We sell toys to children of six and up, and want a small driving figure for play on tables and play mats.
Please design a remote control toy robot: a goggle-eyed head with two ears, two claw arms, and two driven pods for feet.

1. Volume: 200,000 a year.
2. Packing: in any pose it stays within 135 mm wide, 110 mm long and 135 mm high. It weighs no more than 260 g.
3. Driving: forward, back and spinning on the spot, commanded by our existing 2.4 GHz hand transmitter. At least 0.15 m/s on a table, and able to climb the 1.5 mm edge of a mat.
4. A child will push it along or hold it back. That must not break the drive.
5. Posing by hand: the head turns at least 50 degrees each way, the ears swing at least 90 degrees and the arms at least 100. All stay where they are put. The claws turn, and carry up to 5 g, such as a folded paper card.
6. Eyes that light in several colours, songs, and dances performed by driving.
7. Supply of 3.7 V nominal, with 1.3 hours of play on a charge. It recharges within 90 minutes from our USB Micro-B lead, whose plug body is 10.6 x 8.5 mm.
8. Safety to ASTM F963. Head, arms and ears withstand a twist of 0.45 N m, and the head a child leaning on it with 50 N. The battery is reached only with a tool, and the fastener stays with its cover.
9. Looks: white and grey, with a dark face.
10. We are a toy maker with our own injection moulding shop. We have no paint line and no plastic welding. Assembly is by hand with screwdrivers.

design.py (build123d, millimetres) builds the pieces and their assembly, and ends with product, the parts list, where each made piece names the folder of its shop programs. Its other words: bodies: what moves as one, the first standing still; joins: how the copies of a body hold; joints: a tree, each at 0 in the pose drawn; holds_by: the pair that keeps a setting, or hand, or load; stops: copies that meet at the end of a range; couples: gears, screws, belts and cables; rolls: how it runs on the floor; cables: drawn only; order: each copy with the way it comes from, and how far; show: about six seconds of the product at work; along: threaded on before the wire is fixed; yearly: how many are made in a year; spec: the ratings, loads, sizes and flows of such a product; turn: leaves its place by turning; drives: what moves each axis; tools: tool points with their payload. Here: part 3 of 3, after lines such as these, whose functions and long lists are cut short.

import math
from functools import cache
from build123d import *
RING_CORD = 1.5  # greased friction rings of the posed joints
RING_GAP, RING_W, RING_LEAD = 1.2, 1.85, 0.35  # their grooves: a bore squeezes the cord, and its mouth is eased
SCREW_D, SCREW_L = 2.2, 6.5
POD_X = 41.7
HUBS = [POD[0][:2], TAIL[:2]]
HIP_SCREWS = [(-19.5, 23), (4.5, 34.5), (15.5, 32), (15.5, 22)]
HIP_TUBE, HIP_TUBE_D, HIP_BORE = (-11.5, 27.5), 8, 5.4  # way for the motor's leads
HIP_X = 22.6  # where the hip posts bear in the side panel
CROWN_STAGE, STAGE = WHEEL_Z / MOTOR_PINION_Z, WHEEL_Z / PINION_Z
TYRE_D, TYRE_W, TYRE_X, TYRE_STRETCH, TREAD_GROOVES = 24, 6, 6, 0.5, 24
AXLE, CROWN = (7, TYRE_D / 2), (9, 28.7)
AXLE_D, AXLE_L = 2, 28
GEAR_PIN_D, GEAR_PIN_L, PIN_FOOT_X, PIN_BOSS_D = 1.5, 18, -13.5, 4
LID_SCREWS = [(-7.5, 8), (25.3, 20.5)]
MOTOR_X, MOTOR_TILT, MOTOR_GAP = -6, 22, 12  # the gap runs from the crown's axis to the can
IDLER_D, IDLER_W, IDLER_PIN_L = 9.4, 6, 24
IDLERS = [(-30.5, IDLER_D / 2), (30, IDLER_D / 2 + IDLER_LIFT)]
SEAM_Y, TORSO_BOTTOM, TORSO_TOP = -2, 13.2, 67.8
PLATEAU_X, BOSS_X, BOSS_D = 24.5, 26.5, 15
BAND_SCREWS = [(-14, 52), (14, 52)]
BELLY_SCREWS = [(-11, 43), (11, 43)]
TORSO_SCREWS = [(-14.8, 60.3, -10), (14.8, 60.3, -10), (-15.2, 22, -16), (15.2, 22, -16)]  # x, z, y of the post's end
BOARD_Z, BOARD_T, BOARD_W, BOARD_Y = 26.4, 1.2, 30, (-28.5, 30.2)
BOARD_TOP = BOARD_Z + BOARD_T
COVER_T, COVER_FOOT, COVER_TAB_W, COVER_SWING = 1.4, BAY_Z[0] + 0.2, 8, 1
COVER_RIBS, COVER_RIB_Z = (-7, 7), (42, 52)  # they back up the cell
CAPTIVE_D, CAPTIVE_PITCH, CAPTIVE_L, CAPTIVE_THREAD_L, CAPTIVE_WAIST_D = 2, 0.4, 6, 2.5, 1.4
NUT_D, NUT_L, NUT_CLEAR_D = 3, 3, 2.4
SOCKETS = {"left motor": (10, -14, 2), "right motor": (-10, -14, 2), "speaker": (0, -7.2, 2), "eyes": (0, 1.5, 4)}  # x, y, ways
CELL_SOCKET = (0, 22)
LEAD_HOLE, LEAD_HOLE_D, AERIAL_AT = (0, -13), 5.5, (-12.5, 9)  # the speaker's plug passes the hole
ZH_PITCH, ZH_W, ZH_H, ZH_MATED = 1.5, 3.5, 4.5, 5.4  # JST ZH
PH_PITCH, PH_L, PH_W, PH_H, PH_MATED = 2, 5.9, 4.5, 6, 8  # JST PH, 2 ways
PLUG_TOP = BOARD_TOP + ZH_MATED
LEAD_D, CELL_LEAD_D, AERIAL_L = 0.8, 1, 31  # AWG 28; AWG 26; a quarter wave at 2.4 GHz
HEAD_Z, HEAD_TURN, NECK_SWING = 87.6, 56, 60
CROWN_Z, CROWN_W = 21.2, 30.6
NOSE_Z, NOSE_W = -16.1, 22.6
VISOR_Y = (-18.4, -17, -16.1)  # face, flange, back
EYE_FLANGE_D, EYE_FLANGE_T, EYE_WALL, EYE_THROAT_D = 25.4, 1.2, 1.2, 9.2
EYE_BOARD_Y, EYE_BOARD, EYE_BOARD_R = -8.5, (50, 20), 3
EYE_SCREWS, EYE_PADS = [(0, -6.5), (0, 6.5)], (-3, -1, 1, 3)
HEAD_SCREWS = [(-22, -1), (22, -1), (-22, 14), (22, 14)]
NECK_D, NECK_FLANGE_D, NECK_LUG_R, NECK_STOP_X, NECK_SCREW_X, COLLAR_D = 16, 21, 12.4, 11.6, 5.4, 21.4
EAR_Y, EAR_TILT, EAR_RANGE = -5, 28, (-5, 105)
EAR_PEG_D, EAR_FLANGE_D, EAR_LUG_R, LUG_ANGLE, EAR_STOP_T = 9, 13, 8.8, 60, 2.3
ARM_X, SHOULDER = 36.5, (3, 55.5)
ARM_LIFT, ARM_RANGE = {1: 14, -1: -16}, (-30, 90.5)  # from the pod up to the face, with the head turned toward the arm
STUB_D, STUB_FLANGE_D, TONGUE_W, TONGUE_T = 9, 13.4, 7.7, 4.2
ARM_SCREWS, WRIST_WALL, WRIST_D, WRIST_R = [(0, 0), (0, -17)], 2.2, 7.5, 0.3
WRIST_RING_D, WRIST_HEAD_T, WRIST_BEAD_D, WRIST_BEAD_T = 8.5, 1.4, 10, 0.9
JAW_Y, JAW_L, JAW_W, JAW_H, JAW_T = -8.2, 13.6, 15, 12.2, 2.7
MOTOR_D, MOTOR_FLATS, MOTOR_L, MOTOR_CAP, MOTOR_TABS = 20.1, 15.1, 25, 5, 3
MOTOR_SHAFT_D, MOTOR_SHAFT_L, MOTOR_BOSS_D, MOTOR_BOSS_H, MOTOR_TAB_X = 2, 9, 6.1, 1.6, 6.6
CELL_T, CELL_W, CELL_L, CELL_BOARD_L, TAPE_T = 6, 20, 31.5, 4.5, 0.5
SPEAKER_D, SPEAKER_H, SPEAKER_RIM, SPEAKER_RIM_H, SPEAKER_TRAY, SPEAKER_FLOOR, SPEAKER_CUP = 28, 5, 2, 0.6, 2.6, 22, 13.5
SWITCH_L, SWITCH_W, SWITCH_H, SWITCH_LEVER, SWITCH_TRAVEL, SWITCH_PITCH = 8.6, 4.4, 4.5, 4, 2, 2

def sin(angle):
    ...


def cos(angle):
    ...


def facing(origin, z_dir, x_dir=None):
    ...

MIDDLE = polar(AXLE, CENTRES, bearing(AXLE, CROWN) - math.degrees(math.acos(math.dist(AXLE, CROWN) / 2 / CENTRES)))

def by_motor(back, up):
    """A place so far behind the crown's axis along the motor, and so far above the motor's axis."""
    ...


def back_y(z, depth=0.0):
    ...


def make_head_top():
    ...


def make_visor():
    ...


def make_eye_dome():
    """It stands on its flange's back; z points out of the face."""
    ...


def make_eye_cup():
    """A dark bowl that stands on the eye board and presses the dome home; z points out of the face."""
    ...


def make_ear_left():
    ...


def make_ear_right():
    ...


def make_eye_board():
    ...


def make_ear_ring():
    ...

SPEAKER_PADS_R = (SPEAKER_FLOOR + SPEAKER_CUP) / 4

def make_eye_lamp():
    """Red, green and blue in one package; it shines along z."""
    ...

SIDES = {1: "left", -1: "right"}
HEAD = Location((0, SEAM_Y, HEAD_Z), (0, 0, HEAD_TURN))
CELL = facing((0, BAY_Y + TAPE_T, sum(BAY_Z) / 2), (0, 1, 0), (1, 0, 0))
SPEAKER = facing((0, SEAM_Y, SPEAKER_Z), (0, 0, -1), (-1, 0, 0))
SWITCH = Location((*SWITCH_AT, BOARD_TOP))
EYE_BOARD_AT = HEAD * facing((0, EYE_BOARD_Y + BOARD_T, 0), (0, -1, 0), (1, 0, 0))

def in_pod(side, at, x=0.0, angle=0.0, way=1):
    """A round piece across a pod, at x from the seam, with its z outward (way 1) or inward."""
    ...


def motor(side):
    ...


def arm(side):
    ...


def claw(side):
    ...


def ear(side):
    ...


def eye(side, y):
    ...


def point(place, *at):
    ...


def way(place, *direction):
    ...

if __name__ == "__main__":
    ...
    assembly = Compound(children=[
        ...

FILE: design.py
        HEAD * make_head_top(),  # Head top-1
        HEAD * make_visor(),  # Visor-1
        *[eye(side, VISOR_Y[2] + EYE_FLANGE_T) * make_eye_dome() for side in SIDES],  # Eye dome
        *[eye(side, EYE_BOARD_Y) * make_eye_cup() for side in SIDES],  # Eye cup
        EYE_BOARD_AT * make_eye_board(),  # Eye board-1
        *[eye(side, EYE_BOARD_Y) * make_eye_lamp() for side in SIDES],  # Eye lamp
        ear(1) * make_ear_left(),  # Ear left-1
        ear(-1) * make_ear_right(),  # Ear right-1
        *[ear(side) * facing((-side * RING_W / 2, 0, 0), (1, 0, 0)) * make_ear_ring() for side in SIDES],  # Ear ring
    ])


# ---------------------------------------------------------------- product
WHITE, GREY = "#f4f2f5 plastic", "#77767c plastic"
MOTOR = "small brushed DC motor 130, 6 V, 12500 rpm"  # its shaft's knurl is drawn smooth
CELL_NAME = "lithium polymer pouch cell 602030, 3.7 V, 300 mAh, 5 C (1.5 A steady), with protection board for 2 A and leads"
SPEAKER_NAME = "small loudspeaker 28 x 5, 8 ohm, 0.5 W"
SWITCH_NAME = "slide switch SK12D07, one changeover, right angle, 2 mm travel, 0.5 A"
TWIST, LEAN = 0.45, 50  # N m on a stop, as in the torque test of ASTM F963; N of a child who leans on the head
RATIO, EFFICIENCY = CROWN_STAGE * STAGE**2, 0.7
MOTOR_OHMS, MOTOR_LIMIT_A = 6, 0.43  # its winding, and the driver's current limit
MOTOR_RATED, MOTOR_RPM, MOTOR_PEAK = 0.0003, 5800, 0.0013  # on the cell's 3.7 V: N m and speed under load, and N m at the limit


def made(names, material, finish):
    return {name: {"folder": name.lower().replace(" ", "_"), "material": material, "finish": finish} for name in names}


def bought(name, material, finish, grams, **more):
    return {"bought": name, "material": material, "finish": finish, "grams": grams, **more}


def handed(*names):
    return [f"{name} {hand}" for name in names for hand in SIDES.values()]


SCREW_SETS = {
    "torso": len(TORSO_SCREWS), "chest": len(BAND_SCREWS + BELLY_SCREWS),
    **{f"{hand} {name}": len(places) for name, places in (("hip", HIP_SCREWS), ("lid", LID_SCREWS), ("pod", HUBS), ("arm", ARM_SCREWS)) for hand in SIDES.values()},
    "head": len(HEAD_SCREWS), "neck": 2, "eyes": len(EYE_SCREWS),
}


def screws(name):
    before = sum(list(SCREW_SETS.values())[:list(SCREW_SETS).index(name)])
    return [f"Screw-{before + k + 1}" for k in range(SCREW_SETS[name])]


def put(copies, direction, travel, **more):
    return {"put": [copies] if isinstance(copies, str) else copies, "from": list(direction), "travel": travel, **more}


def first(*copies):
    return {"put": list(copies)}


def group(name, *steps):
    return {"group": name, "steps": list(steps)}


def hinge(name, on, at, axis, **more):
    return {"name": name, "type": "hinge", "on": on, "moves": name, "at": list(at), "axis": list(axis), **more}


def lead(colour, d, *through):
    return {"d": d, "finish": f"{colour} pvc", "through": [list(p) for p in through]}


UP, DOWN, AHEAD, BEHIND = (0, 0, 1), (0, 0, -1), (0, -1, 0), (0, 1, 0)
bodies, joins, joints, stops, couples, drives, cables, sides = {}, [], [], [], [], [], [], []

for side, hand in SIDES.items():
    n = 1 if side > 0 else 2
    pair = (2 * n - 1, 2 * n)
    out, inward, across = (side, 0, 0), (-side, 0, 0), (1, 0, 0)
    inner, outer, panel = f"Pod inner {hand}-1", f"Pod outer {hand}-1", f"Side panel {hand}-1"
    stub, top, bottom = f"Shoulder stub {hand}-1", f"Arm top {hand}-1", f"Arm bottom {hand}-1"
    bodies.update({
        f"{hand} wheel": [f"Axle gear-{n}", f"Drive wheel-{n}", f"Tyre-{n}"],  # they turn as one until the clutch slips
        f"{hand} middle gear": [f"Middle gear-{n}"],
        f"{hand} crown gear": [f"Crown gear-{n}"],
        f"{hand} rotor": [f"Motor shaft-{n}", f"Motor pinion-{n}"],
        f"{hand} front idler": [f"Idler-{pair[0]}"],
        f"{hand} rear idler": [f"Idler-{pair[1]}"],
        f"{hand} shoulder": [stub, top, bottom, f"Shoulder ring-{n}", *screws(f"{hand} arm")],
        f"{hand} wrist": [f"Claw-{n}", f"Wrist ring-{n}"],
        f"{hand} ear": [f"Ear {hand}-1", f"Ear ring-{n}"],
    })
    joins += [
        [f"Motor pinion-{n}", f"Motor shaft-{n}", "press"], [f"Motor capacitor-{n}", f"Motor-{n}", "solder"],
        [f"Tyre-{n}", f"Drive wheel-{n}", "press"],  # stretched over the rim's ridge
        *[[f"Gear pin-{k}", inner, "press"] for k in pair],  # a light push fit; the lid's blind holes keep the pins in
    ]
    low, high = [limit - ARM_LIFT[side] for limit in ARM_RANGE]
    clear = {"neck": side * NECK_SWING - HEAD_TURN}  # the head looks toward the arm that goes up
    joints += [
        hinge(f"{hand} wheel", "frame", point(in_pod(side, AXLE, TYRE_X + TYRE_W / 2)), across),
        hinge(f"{hand} middle gear", "frame", point(in_pod(side, MIDDLE)), across),
        hinge(f"{hand} crown gear", "frame", point(in_pod(side, CROWN)), across),
        hinge(f"{hand} rotor", "frame", point(motor(side)), way(motor(side), 0, 0, side)),
        hinge(f"{hand} front idler", "frame", point(in_pod(side, IDLERS[0])), across),
        hinge(f"{hand} rear idler", "frame", point(in_pod(side, IDLERS[1])), across),
        hinge(f"{hand} shoulder", "frame", (side * PLATEAU_X, *SHOULDER), (-1, 0, 0), range=[low, high], holds_by=[f"Shoulder ring-{n}", panel], after=clear),
        hinge(f"{hand} wrist", f"{hand} shoulder", point(claw(side)), way(claw(side), 0, -1, 0), holds_by=[f"Wrist ring-{n}", top]),
        hinge(f"{hand} ear", "neck", point(ear(side)), way(HEAD, -1, 0, 0), range=[limit - EAR_TILT for limit in EAR_RANGE], holds_by=[f"Ear ring-{n}", "Head top-1"]),
    ]
    stops += [{"joint": f"{hand} shoulder", "at": at, "between": [f"Claw-{n}", other]} for at, other in ((low, f"Pod strip-{n}"), (high, f"Eye dome-{n}"))]
    stops += [{"joint": f"{hand} ear", "at": limit - EAR_TILT, "between": [f"Ear {hand}-1", shell]} for limit, shell in zip(EAR_RANGE, ("Head top-1", "Head bottom-1"))]
    couples += [
        {"follows": f"{hand} middle gear", "drive": f"{hand} wheel", "ratio": -STAGE, "between": [f"Middle gear-{n}", f"Axle gear-{n}"]},
        {"follows": f"{hand} crown gear", "drive": f"{hand} middle gear", "ratio": -STAGE, "between": [f"Crown gear-{n}", f"Middle gear-{n}"]},
        {"follows": f"{hand} rotor", "drive": f"{hand} crown gear", "ratio": CROWN_STAGE, "between": [f"Motor pinion-{n}", f"Crown gear-{n}"]},
    ]
    drives.append({"joint": f"{hand} wheel", "by": [f"Motor-{n}", f"Motor shaft-{n}"], "rated": round(MOTOR_RATED * RATIO * EFFICIENCY, 4),
                   "peak": round(MOTOR_PEAK * RATIO * EFFICIENCY, 3), "speed": round(MOTOR_RPM * 6 / RATIO), "brake": False})
    plug_x, plug_y, _ = SOCKETS[f"{hand} motor"]
    along = (0, cos(MOTOR_TILT), sin(MOTOR_TILT))
    for colour, k in (("red", 1), ("black", -1)):  # from the motor's terminals along its can and through the hip
        def spot(x, back, up):
            return ["frame", [side * (POD_X + x), *by_motor(back, up)]]
        tail, run = MOTOR_GAP + MOTOR_L + 2.4, (-11.3, 9.4) if k > 0 else (-12.7, 8.5)
        crossing = [[*spot(-11.5, tail + 0.6, 0), [0, -sin(MOTOR_TILT), cos(MOTOR_TILT)]]] if k < 0 else []
        cables.append(lead(
            colour, LEAD_D, [*spot(MOTOR_X - 1, tail, k * MOTOR_TAB_X), inward], *crossing, [*spot(run[0], tail - 5, run[1]), along], [*spot(run[0], 23.5, run[1]), along],
            [*spot(-15.5, 19.4 + 0.6 * -k, 7.6), inward], ["frame", [side * (HIP_X - 1), HIP_TUBE[0] + 0.6 * k, HIP_TUBE[1] + 0.8], inward],
            ["frame", [side * 16.8, HIP_TUBE[0] + 0.6 * k - 0.5, PLUG_TOP], UP], ["frame", [side * (plug_x * side + 3.4), plug_y + 1, PLUG_TOP + 4.2 - 0.6 * k], inward],
            ["frame", [plug_x + side * k * ZH_PITCH / 2, plug_y, PLUG_TOP], DOWN],
        ))
    shaft, arm_up = way(motor(side), 0, 0, 1), way(arm(side), 0, 0, 1)
    sides += [
        group(f"{hand} motor", first(f"Motor-{n}", f"Motor shaft-{n}"), put(f"Motor pinion-{n}", shaft, 12), put(f"Motor capacitor-{n}", [-v for v in shaft], 6)),
        group(f"{hand} tyred wheel", first(f"Drive wheel-{n}"), put(f"Tyre-{n}", out, 10)),
        group(
            f"{hand} pod", first(inner), put([f"Gear pin-{k}" for k in pair], out, 25), put(f"Drive axle-{n}", out, 30), put(f"@{hand} motor", out, 30),
            put(f"Crown gear-{n}", out, 25), put(f"Middle gear-{n}", out, 20), put(f"Axle gear-{n}", out, 20), put(f"Gear lid {hand}-1", out, 20), put(screws(f"{hand} lid"), out, 15),
            put(f"@{hand} tyred wheel", out, 15), put([f"Idler pin-{k}" for k in pair], out, 25), put([f"Idler-{k}" for k in pair], out, 20),
            put([f"Pod strip-{n}", f"Toe cap-{n}"], out, 30), put(outer, out, 25), put(screws(f"{hand} pod"), inward, 30),
        ),
        group(f"{hand} stub", first(stub), put(f"Shoulder ring-{n}", out, 25)),
        group(f"{hand} claw", first(f"Claw-{n}"), put(f"Wrist ring-{n}", way(claw(side), 0, 1, 0), 8)),
        group(
            f"{hand} side", first(panel), put(f"@{hand} stub", inward, 25), put(bottom, [-v for v in arm_up], 15), put(f"@{hand} claw", arm_up, 15),
            put(top, arm_up, 15), put(screws(f"{hand} arm"), [-v for v in arm_up], 15), put(f"@{hand} pod", out, 30), put(screws(f"{hand} hip"), inward, 15),
        ),
        group(f"{hand} ear with ring", first(f"Ear {hand}-1"), put(f"Ear ring-{n}", way(HEAD, -side, 0, 0), 8)),
    ]

for colour, k in (("red", 1), ("black", -1)):
    x, run = k * ZH_PITCH / 2, CELL_SOCKET[1] - k * 0.7
    cables.append(lead(
        colour, CELL_LEAD_D, ["frame", point(CELL, (CELL_L - CELL_BOARD_L) / 2, k * 1.5, CELL_T - 1.2), BEHIND],
        ["frame", [CELL_L / 2 - 2.5, run + 1, COVER_RIB_Z[0] + 1], DOWN], ["frame", [COVER_RIBS[1], run, COVER_RIB_Z[0] - 2.5 - k * 0.6], (-1, 0, 0)],
        ["frame", [k * PH_PITCH / 2, CELL_SOCKET[1], BOARD_TOP + PH_MATED], DOWN],
    ))
    cables.append(lead(
        colour, LEAD_D, ["frame", point(SPEAKER, -k * 1.35, -SPEAKER_PADS_R, -SPEAKER_TRAY - 1.3), UP], ["frame", [x, LEAD_HOLE[1] + 1, BOARD_Z], UP], ["frame", [x, LEAD_HOLE[1], PLUG_TOP], UP],
        ["frame", [x, (LEAD_HOLE[1] + SOCKETS["speaker"][1]) / 2, PLUG_TOP + 2.7], BEHIND], ["frame", [x, SOCKETS["speaker"][1], PLUG_TOP], DOWN],
    ))
for k, (colour, pad) in enumerate(zip(("white", "red", "green", "blue"), EYE_PADS)):  # a slack bow under the neck
    x = (k - 1.5) * ZH_PITCH
    cables.append(lead(
        colour, LEAD_D, ["frame", [x, SOCKETS["eyes"][1], PLUG_TOP], UP], ["frame", [x, SEAM_Y - 8, 49], UP], ["neck", point(HEAD, x * 0.7, 0, NOSE_Z - 9), UP],
        ["neck", point(HEAD, x * 0.7, 0, NOSE_Z + 6), UP], ["neck", point(HEAD, pad, EYE_BOARD_Y + BOARD_T, 0), way(HEAD, 0, -1, 0)],
    ))
# The aerial is a wire with one end free
cables.append(lead("yellow", LEAD_D, ["frame", [*AERIAL_AT, BOARD_TOP], UP], ["frame", [AERIAL_AT[0] + 4, AERIAL_AT[1] - 9, BOARD_TOP + AERIAL_L - 2], UP]))

BACKWARD = way(HEAD, 0, 1, 0)
SOCKET_COPIES = ["Cell socket-1", "Socket 2-way-1", "Socket 2-way-2", "Socket 2-way-3", "Socket 4-way-1"]
PLUG_COPIES = ["Cell plug-1", "Plug 2-way-1", "Plug 2-way-2", "Plug 2-way-3", "Plug 4-way-1"]

product = {
    "name": "Remote control toy robot",
    "yearly": 200000,
    "pieces": {
        **made(["Torso front", "Torso rear", "Cell cover", "Head top", "Head bottom", "Neck", "Toe cap", *handed("Pod inner", "Pod outer", "Gear lid", "Arm top", "Arm bottom")], "ABS", WHITE),
        **made(["Chest band", "Belly panel", "Pod strip", "Claw", *handed("Side panel", "Ear")], "ABS", GREY),
        **{name: {"folder": "shoulder_stub", "material": "ABS", "finish": GREY} for name in handed("Shoulder stub")},
        **made(["Visor"], "ABS", "#0a0a0c plastic"),
        **made(["Eye cup"], "ABS", "#151244 plastic"),
        **made(["Eye dome"], "PC", "#1a1060 clear"),
        **made(["Light bar"], "PC", "#dcdde0 plastic"),
        **made(["Motor pinion", "Middle gear", "Drive wheel", "Idler"], "acetal (POM)", "#ece6d2 plastic"),
        **made(["Crown gear", "Axle gear"], "PA6", "#ece6d2 plastic"),
        **made(["Tyre"], "rubber NR", "black rubber"),
        **made(["Main board"], "FR4", "green"),
        **made(["Eye board"], "FR4", "black"),
        "Screw": {"bought": f"TAPPING {SCREW_D}x{SCREW_L}"},
        "Cover screw": bought(f"captive pan head screw M{CAPTIVE_D} x {CAPTIVE_L}, waisted shank, cross recess", "steel", "nickel", 0.2, threads=[
            {"male": True, "d": CAPTIVE_D, "pitch": CAPTIVE_PITCH, "from": [0, 0, CAPTIVE_THREAD_L - CAPTIVE_L], "to": [0, 0, -CAPTIVE_L]}]),
        "Cover nut": {"bought": f"INSERT M{CAPTIVE_D}x{NUT_L}"},
        "Drive axle": {"bought": f"ISO2338 {AXLE_D}x{AXLE_L}"},
        "Gear pin": {"bought": f"ISO2338 {GEAR_PIN_D}x{GEAR_PIN_L}"},
        "Idler pin": {"bought": f"ISO2338 {AXLE_D}x{IDLER_PIN_L}"},
        **{f"{name} ring": {"bought": f"ORING {d}x{RING_CORD}"} for name, d in (("Neck", NECK_D), ("Shoulder", STUB_D), ("Ear", EAR_PEG_D), ("Wrist", WRIST_RING_D))},
        "Motor": bought(MOTOR, "steel", "zinc steel", 16.6),
        "Motor shaft": bought(MOTOR, "steel", "steel", 0.27),
        "Motor capacitor": bought("ceramic disc capacitor 100 nF 50 V", "ceramic, tinned copper legs", "#c8762c plastic", 0.1),
        "Cell": bought(CELL_NAME, "foil pouch, lithium polymer", "silver foil", 7.2),
        "Cell protection": bought(CELL_NAME, "circuit board under polyimide tape", "yellow tape", 0.5),
        "Cell tape": bought("double-sided foam tape 20 x 15 x 0.5", "foam", "white", 0.03),
        "Speaker basket": bought(SPEAKER_NAME, "zinc steel", "zinc steel", 5.2),
        "Speaker cone": bought(SPEAKER_NAME, "paper or polyester film", "black", 0.16, flexible=True),
        "Speaker gasket": bought(SPEAKER_NAME, "grey board", "grey", 0.08),
        "Speaker terminals": bought(SPEAKER_NAME, "epoxy board with solder pads", "green", 0.03),
        "Switch body": bought(SWITCH_NAME, "zinc steel", "zinc steel", 0.37),

        "Switch lever": bought(SWITCH_NAME, "pom", "black plastic", 0.04),
        "USB socket": bought("USB Micro-B socket, right angle, 5 V 1.8 A", "tinned steel", "steel", 0.25),
        "Chest lamp": bought("LED 3 mm, white, 20 mA, on bent legs", "epoxy, tinned copper legs", "clear", 0.1),
        "Charge lamp": bought("LED 3 mm, red, 20 mA, on bent legs", "epoxy, tinned copper legs", "red clear", 0.1),
        "Eye lamp": bought("LED 5050, red, green and blue in one package", "epoxy, tinned copper legs", "white plastic", 0.06),
        "Sound chip": bought("sound chip SOP-8 with speaker driver", "epoxy, tinned copper legs", "black plastic", 0.08),
        "Cell socket": bought("JST PH board socket, 2 ways, 2 A", "PA66, tinned brass", "#f0ead8 plastic", 0.12),
        "Cell plug": bought("JST PH plug, 2 ways, 2 A", "PA66, tinned bronze", "white plastic", 0.1),
        **{f"Socket {ways}-way": bought(f"JST ZH board socket, {ways} ways, 1 A", "PA66, tinned brass", "#f0ead8 plastic", 0.04 * ways) for ways in (2, 4)},
        **{f"Plug {ways}-way": bought(f"JST ZH plug, {ways} ways, 1 A", "PA66, tinned brass", "white plastic", 0.03 * ways) for ways in (2, 4)},
    },
    "bodies": {
        "frame": ["Torso front-1"],
        "neck": ["Neck-1", "Neck ring-1", "Head bottom-1", "Head top-1", "Visor-1", "Eye dome-1", "Eye dome-2", "Eye cup-1", "Eye cup-2", "Eye board-1", "Eye lamp-1", "Eye lamp-2", *screws("head"), *screws("neck"), *screws("eyes")],
        "switch": ["Switch lever-1"],
        **bodies,
    },
    "joins": [
        *joins,
        *[[f"Eye lamp-{n}", "Eye board-1", "solder"] for n in (1, 2)],
        *[[copy, "Main board-1", "solder"] for copy in ["USB socket-1", "Sound chip-1", "Switch body-1", "Chest lamp-1", "Charge lamp-1", *SOCKET_COPIES]],
        *[[plug, holder, "press"] for plug, holder in zip(PLUG_COPIES, SOCKET_COPIES)],  # plugged by hand and held by the contacts' friction
        ["Cell tape-1", "Torso rear-1", "glue"], ["Cell-1", "Cell tape-1", "glue"], ["Speaker gasket-1", "Torso rear-1", "glue"], ["Cover nut-1", "Torso rear-1", "press"],  # the nut is moulded in
        ["Cell protection-1", "Cell-1", "glue"],  # welded to the cell's tabs and taped down by its maker
    ],
    "joints": [
        hinge("neck", "frame", (0, SEAM_Y, TORSO_TOP), UP, range=[-NECK_SWING - HEAD_TURN, NECK_SWING - HEAD_TURN], holds_by=["Neck ring-1", "Torso front-1"]),
        {"name": "switch", "type": "slide", "on": "frame", "moves": "switch", "at": point(SWITCH, 0, 0, SWITCH_W / 2), "axis": [1, 0, 0], "range": [0, SWITCH_TRAVEL], "holds_by": ["Switch lever-1", "Switch body-1"]},
        *joints,
    ],
    "stops": [*[{"joint": "neck", "at": end * NECK_SWING - HEAD_TURN, "between": ["Neck-1", "Torso front-1"]} for end in (-1, 1)], *stops],
    "couples": couples,
    "tools": [{"on": f"Claw-{n}", "at": point(claw(side), 0, JAW_Y - JAW_L, 0), "payload_kg": 0.005} for n, side in enumerate(SIDES, 1)],  # the rigid claws hold a card at most
    "drives": drives,
    "rolls": {"along": [0, -1, 0], "wheels": [["left wheel", "Tyre-1"], ["right wheel", "Tyre-2"], ["left front idler", "Idler-1"], ["right front idler", "Idler-3"], ["left rear idler", "Idler-2"], ["right rear idler", "Idler-4"]]},
    # Rails: VBUS 5 V 0.3 A from the USB socket to the charger and its red lamp; the slide switch lets it charge only when the robot is off, so the charge always ends.
    # BAT 3.7 V from the cell, which gives 1.5 A steadily, by its red and black lead, a plug of 2 A and a resettable fuse that holds 0.75 A and trips at 1.5 A.
    # VM 3.7 V behind the load switch that the slide switch works, which so stops both drives: 0.5 A running, and 1.2 A at most (motors 0.86, speaker 0.25, lamps and radio 0.09).
    # 3.0 V 50 mA from the regulator for radio and controller.
    # Each motor: one bridge of the DRV8833, which limits it to 0.43 A at starts and reversals, by a pair of leads through its hip; the controller reads that current and stops a motor stalled for 0.5 s.
    # Speaker: across the sound chip's two outputs, by a pair through the board.
    # Eyes: supply and three colour returns, each switched by a transistor, through the neck. Chest lamp, charge lamp and aerial stand on the main board.
    "cables": cables,
    # The makers of motors, speaker, cell and boards fit pinions, leads and plugs; the leads are threaded through hips, neck and board as their groups go together
    "order": [
        *sides,
        group("eye board with lamps", first("Eye board-1"), put(["Eye lamp-1", "Eye lamp-2"], way(HEAD, 0, -1, 0), 10)),
        group("face", first("Visor-1"), put(["Eye dome-1", "Eye dome-2"], BACKWARD, 15), put(["Eye cup-1", "Eye cup-2"], BACKWARD, 15), put("@eye board with lamps", BACKWARD, 10), put(screws("eyes"), BACKWARD, 12)),
        group("neck with ring", first("Neck-1"), put("Neck ring-1", UP, 12)),
        group(
            "head", first("Head bottom-1"), put("@neck with ring", DOWN, 15), put(screws("neck"), UP, 25), put("@face", UP, 40), put("@left ear with ring", UP, 20),
            put("@right ear with ring", UP, 20), put("Head top-1", UP, 40), put(screws("head"), DOWN, 30),
        ),
        group("board", first("Main board-1"), put(["USB socket-1", "Sound chip-1", "Chest lamp-1", "Charge lamp-1", *SOCKET_COPIES], UP, 10), put(["Switch body-1", "Switch lever-1"], UP, 10)),
        group("chest", first("Torso front-1"), put("Light bar-1", AHEAD, 10), put("Belly panel-1", AHEAD, 15), put("Chest band-1", AHEAD, 15), put(screws("chest"), BEHIND, 30)),
        first("Torso rear-1"), put("Cover nut-1", AHEAD, 40),  # the moulding shop puts the nut in
        put(["Speaker basket-1", "Speaker cone-1", "Speaker gasket-1", "Speaker terminals-1"], AHEAD, 35),
        put("@board", AHEAD, 60), put("@head", AHEAD, 80), put("@left side", AHEAD, 90), put("@right side", AHEAD, 90),
        {"put": PLUG_COPIES[1:], "path": [[0, 0, 7], [0, -60, 0]]},
        put("@chest", AHEAD, 60), put(screws("torso"), BEHIND, 60),
        put("Cell tape-1", BEHIND, 25), put(["Cell-1", "Cell protection-1"], BEHIND, 25),
        {"put": PLUG_COPIES[:1], "path": [[0, 0, 8], [0, 25, 0]]},
        {"put": ["Cell cover-1"], "turn": {"at": [0, back_y(COVER_FOOT), COVER_FOOT], "axis": [-1, 0, 0], "angle": 25}, "from": [0, sin(35), cos(35)], "travel": 20},
        put("Cover screw-1", BEHIND, 20),
    ],
    "show": [
        {"move": {"switch": SWITCH_TRAVEL}, "seconds": 0.3},
        {"light": True, "seconds": 0.3},
        {"move": {"roll": 80, "neck": -HEAD_TURN}, "seconds": 1.4},
        {"move": {"neck": -HEAD_TURN - 55, "left ear": 60, "right ear": 60, "left shoulder": -30, "left wrist": 90}, "seconds": 1.1},
        {"move": {"right shoulder": 65, "right wrist": 180}, "seconds": 0.8},
        {"move": {"right shoulder": 0, "right wrist": 0, "left ear": -20, "right ear": -20}, "seconds": 0.7},
        {"move": {"roll": 0, "neck": 0, "left ear": 0, "right ear": 0, "left wrist": 0}, "seconds": 1.3},
        {"move": {"left shoulder": 40}, "seconds": 0.6},
    ],
    "spec": {
        "size": [120, None, 118], "volts": 3.7, "run_hours": 1.3,
        "grams": 230,  # an estimate
        "loads": [
            *[{"joint": joint, "newton_metres": TWIST} for joint in ("neck", "left shoulder", "left ear")],
            {"on": "Head top-1", "newtons": LEAN, "way": list(DOWN), "at": point(HEAD, 0, 0, CROWN_Z)},
        ],
    },
}
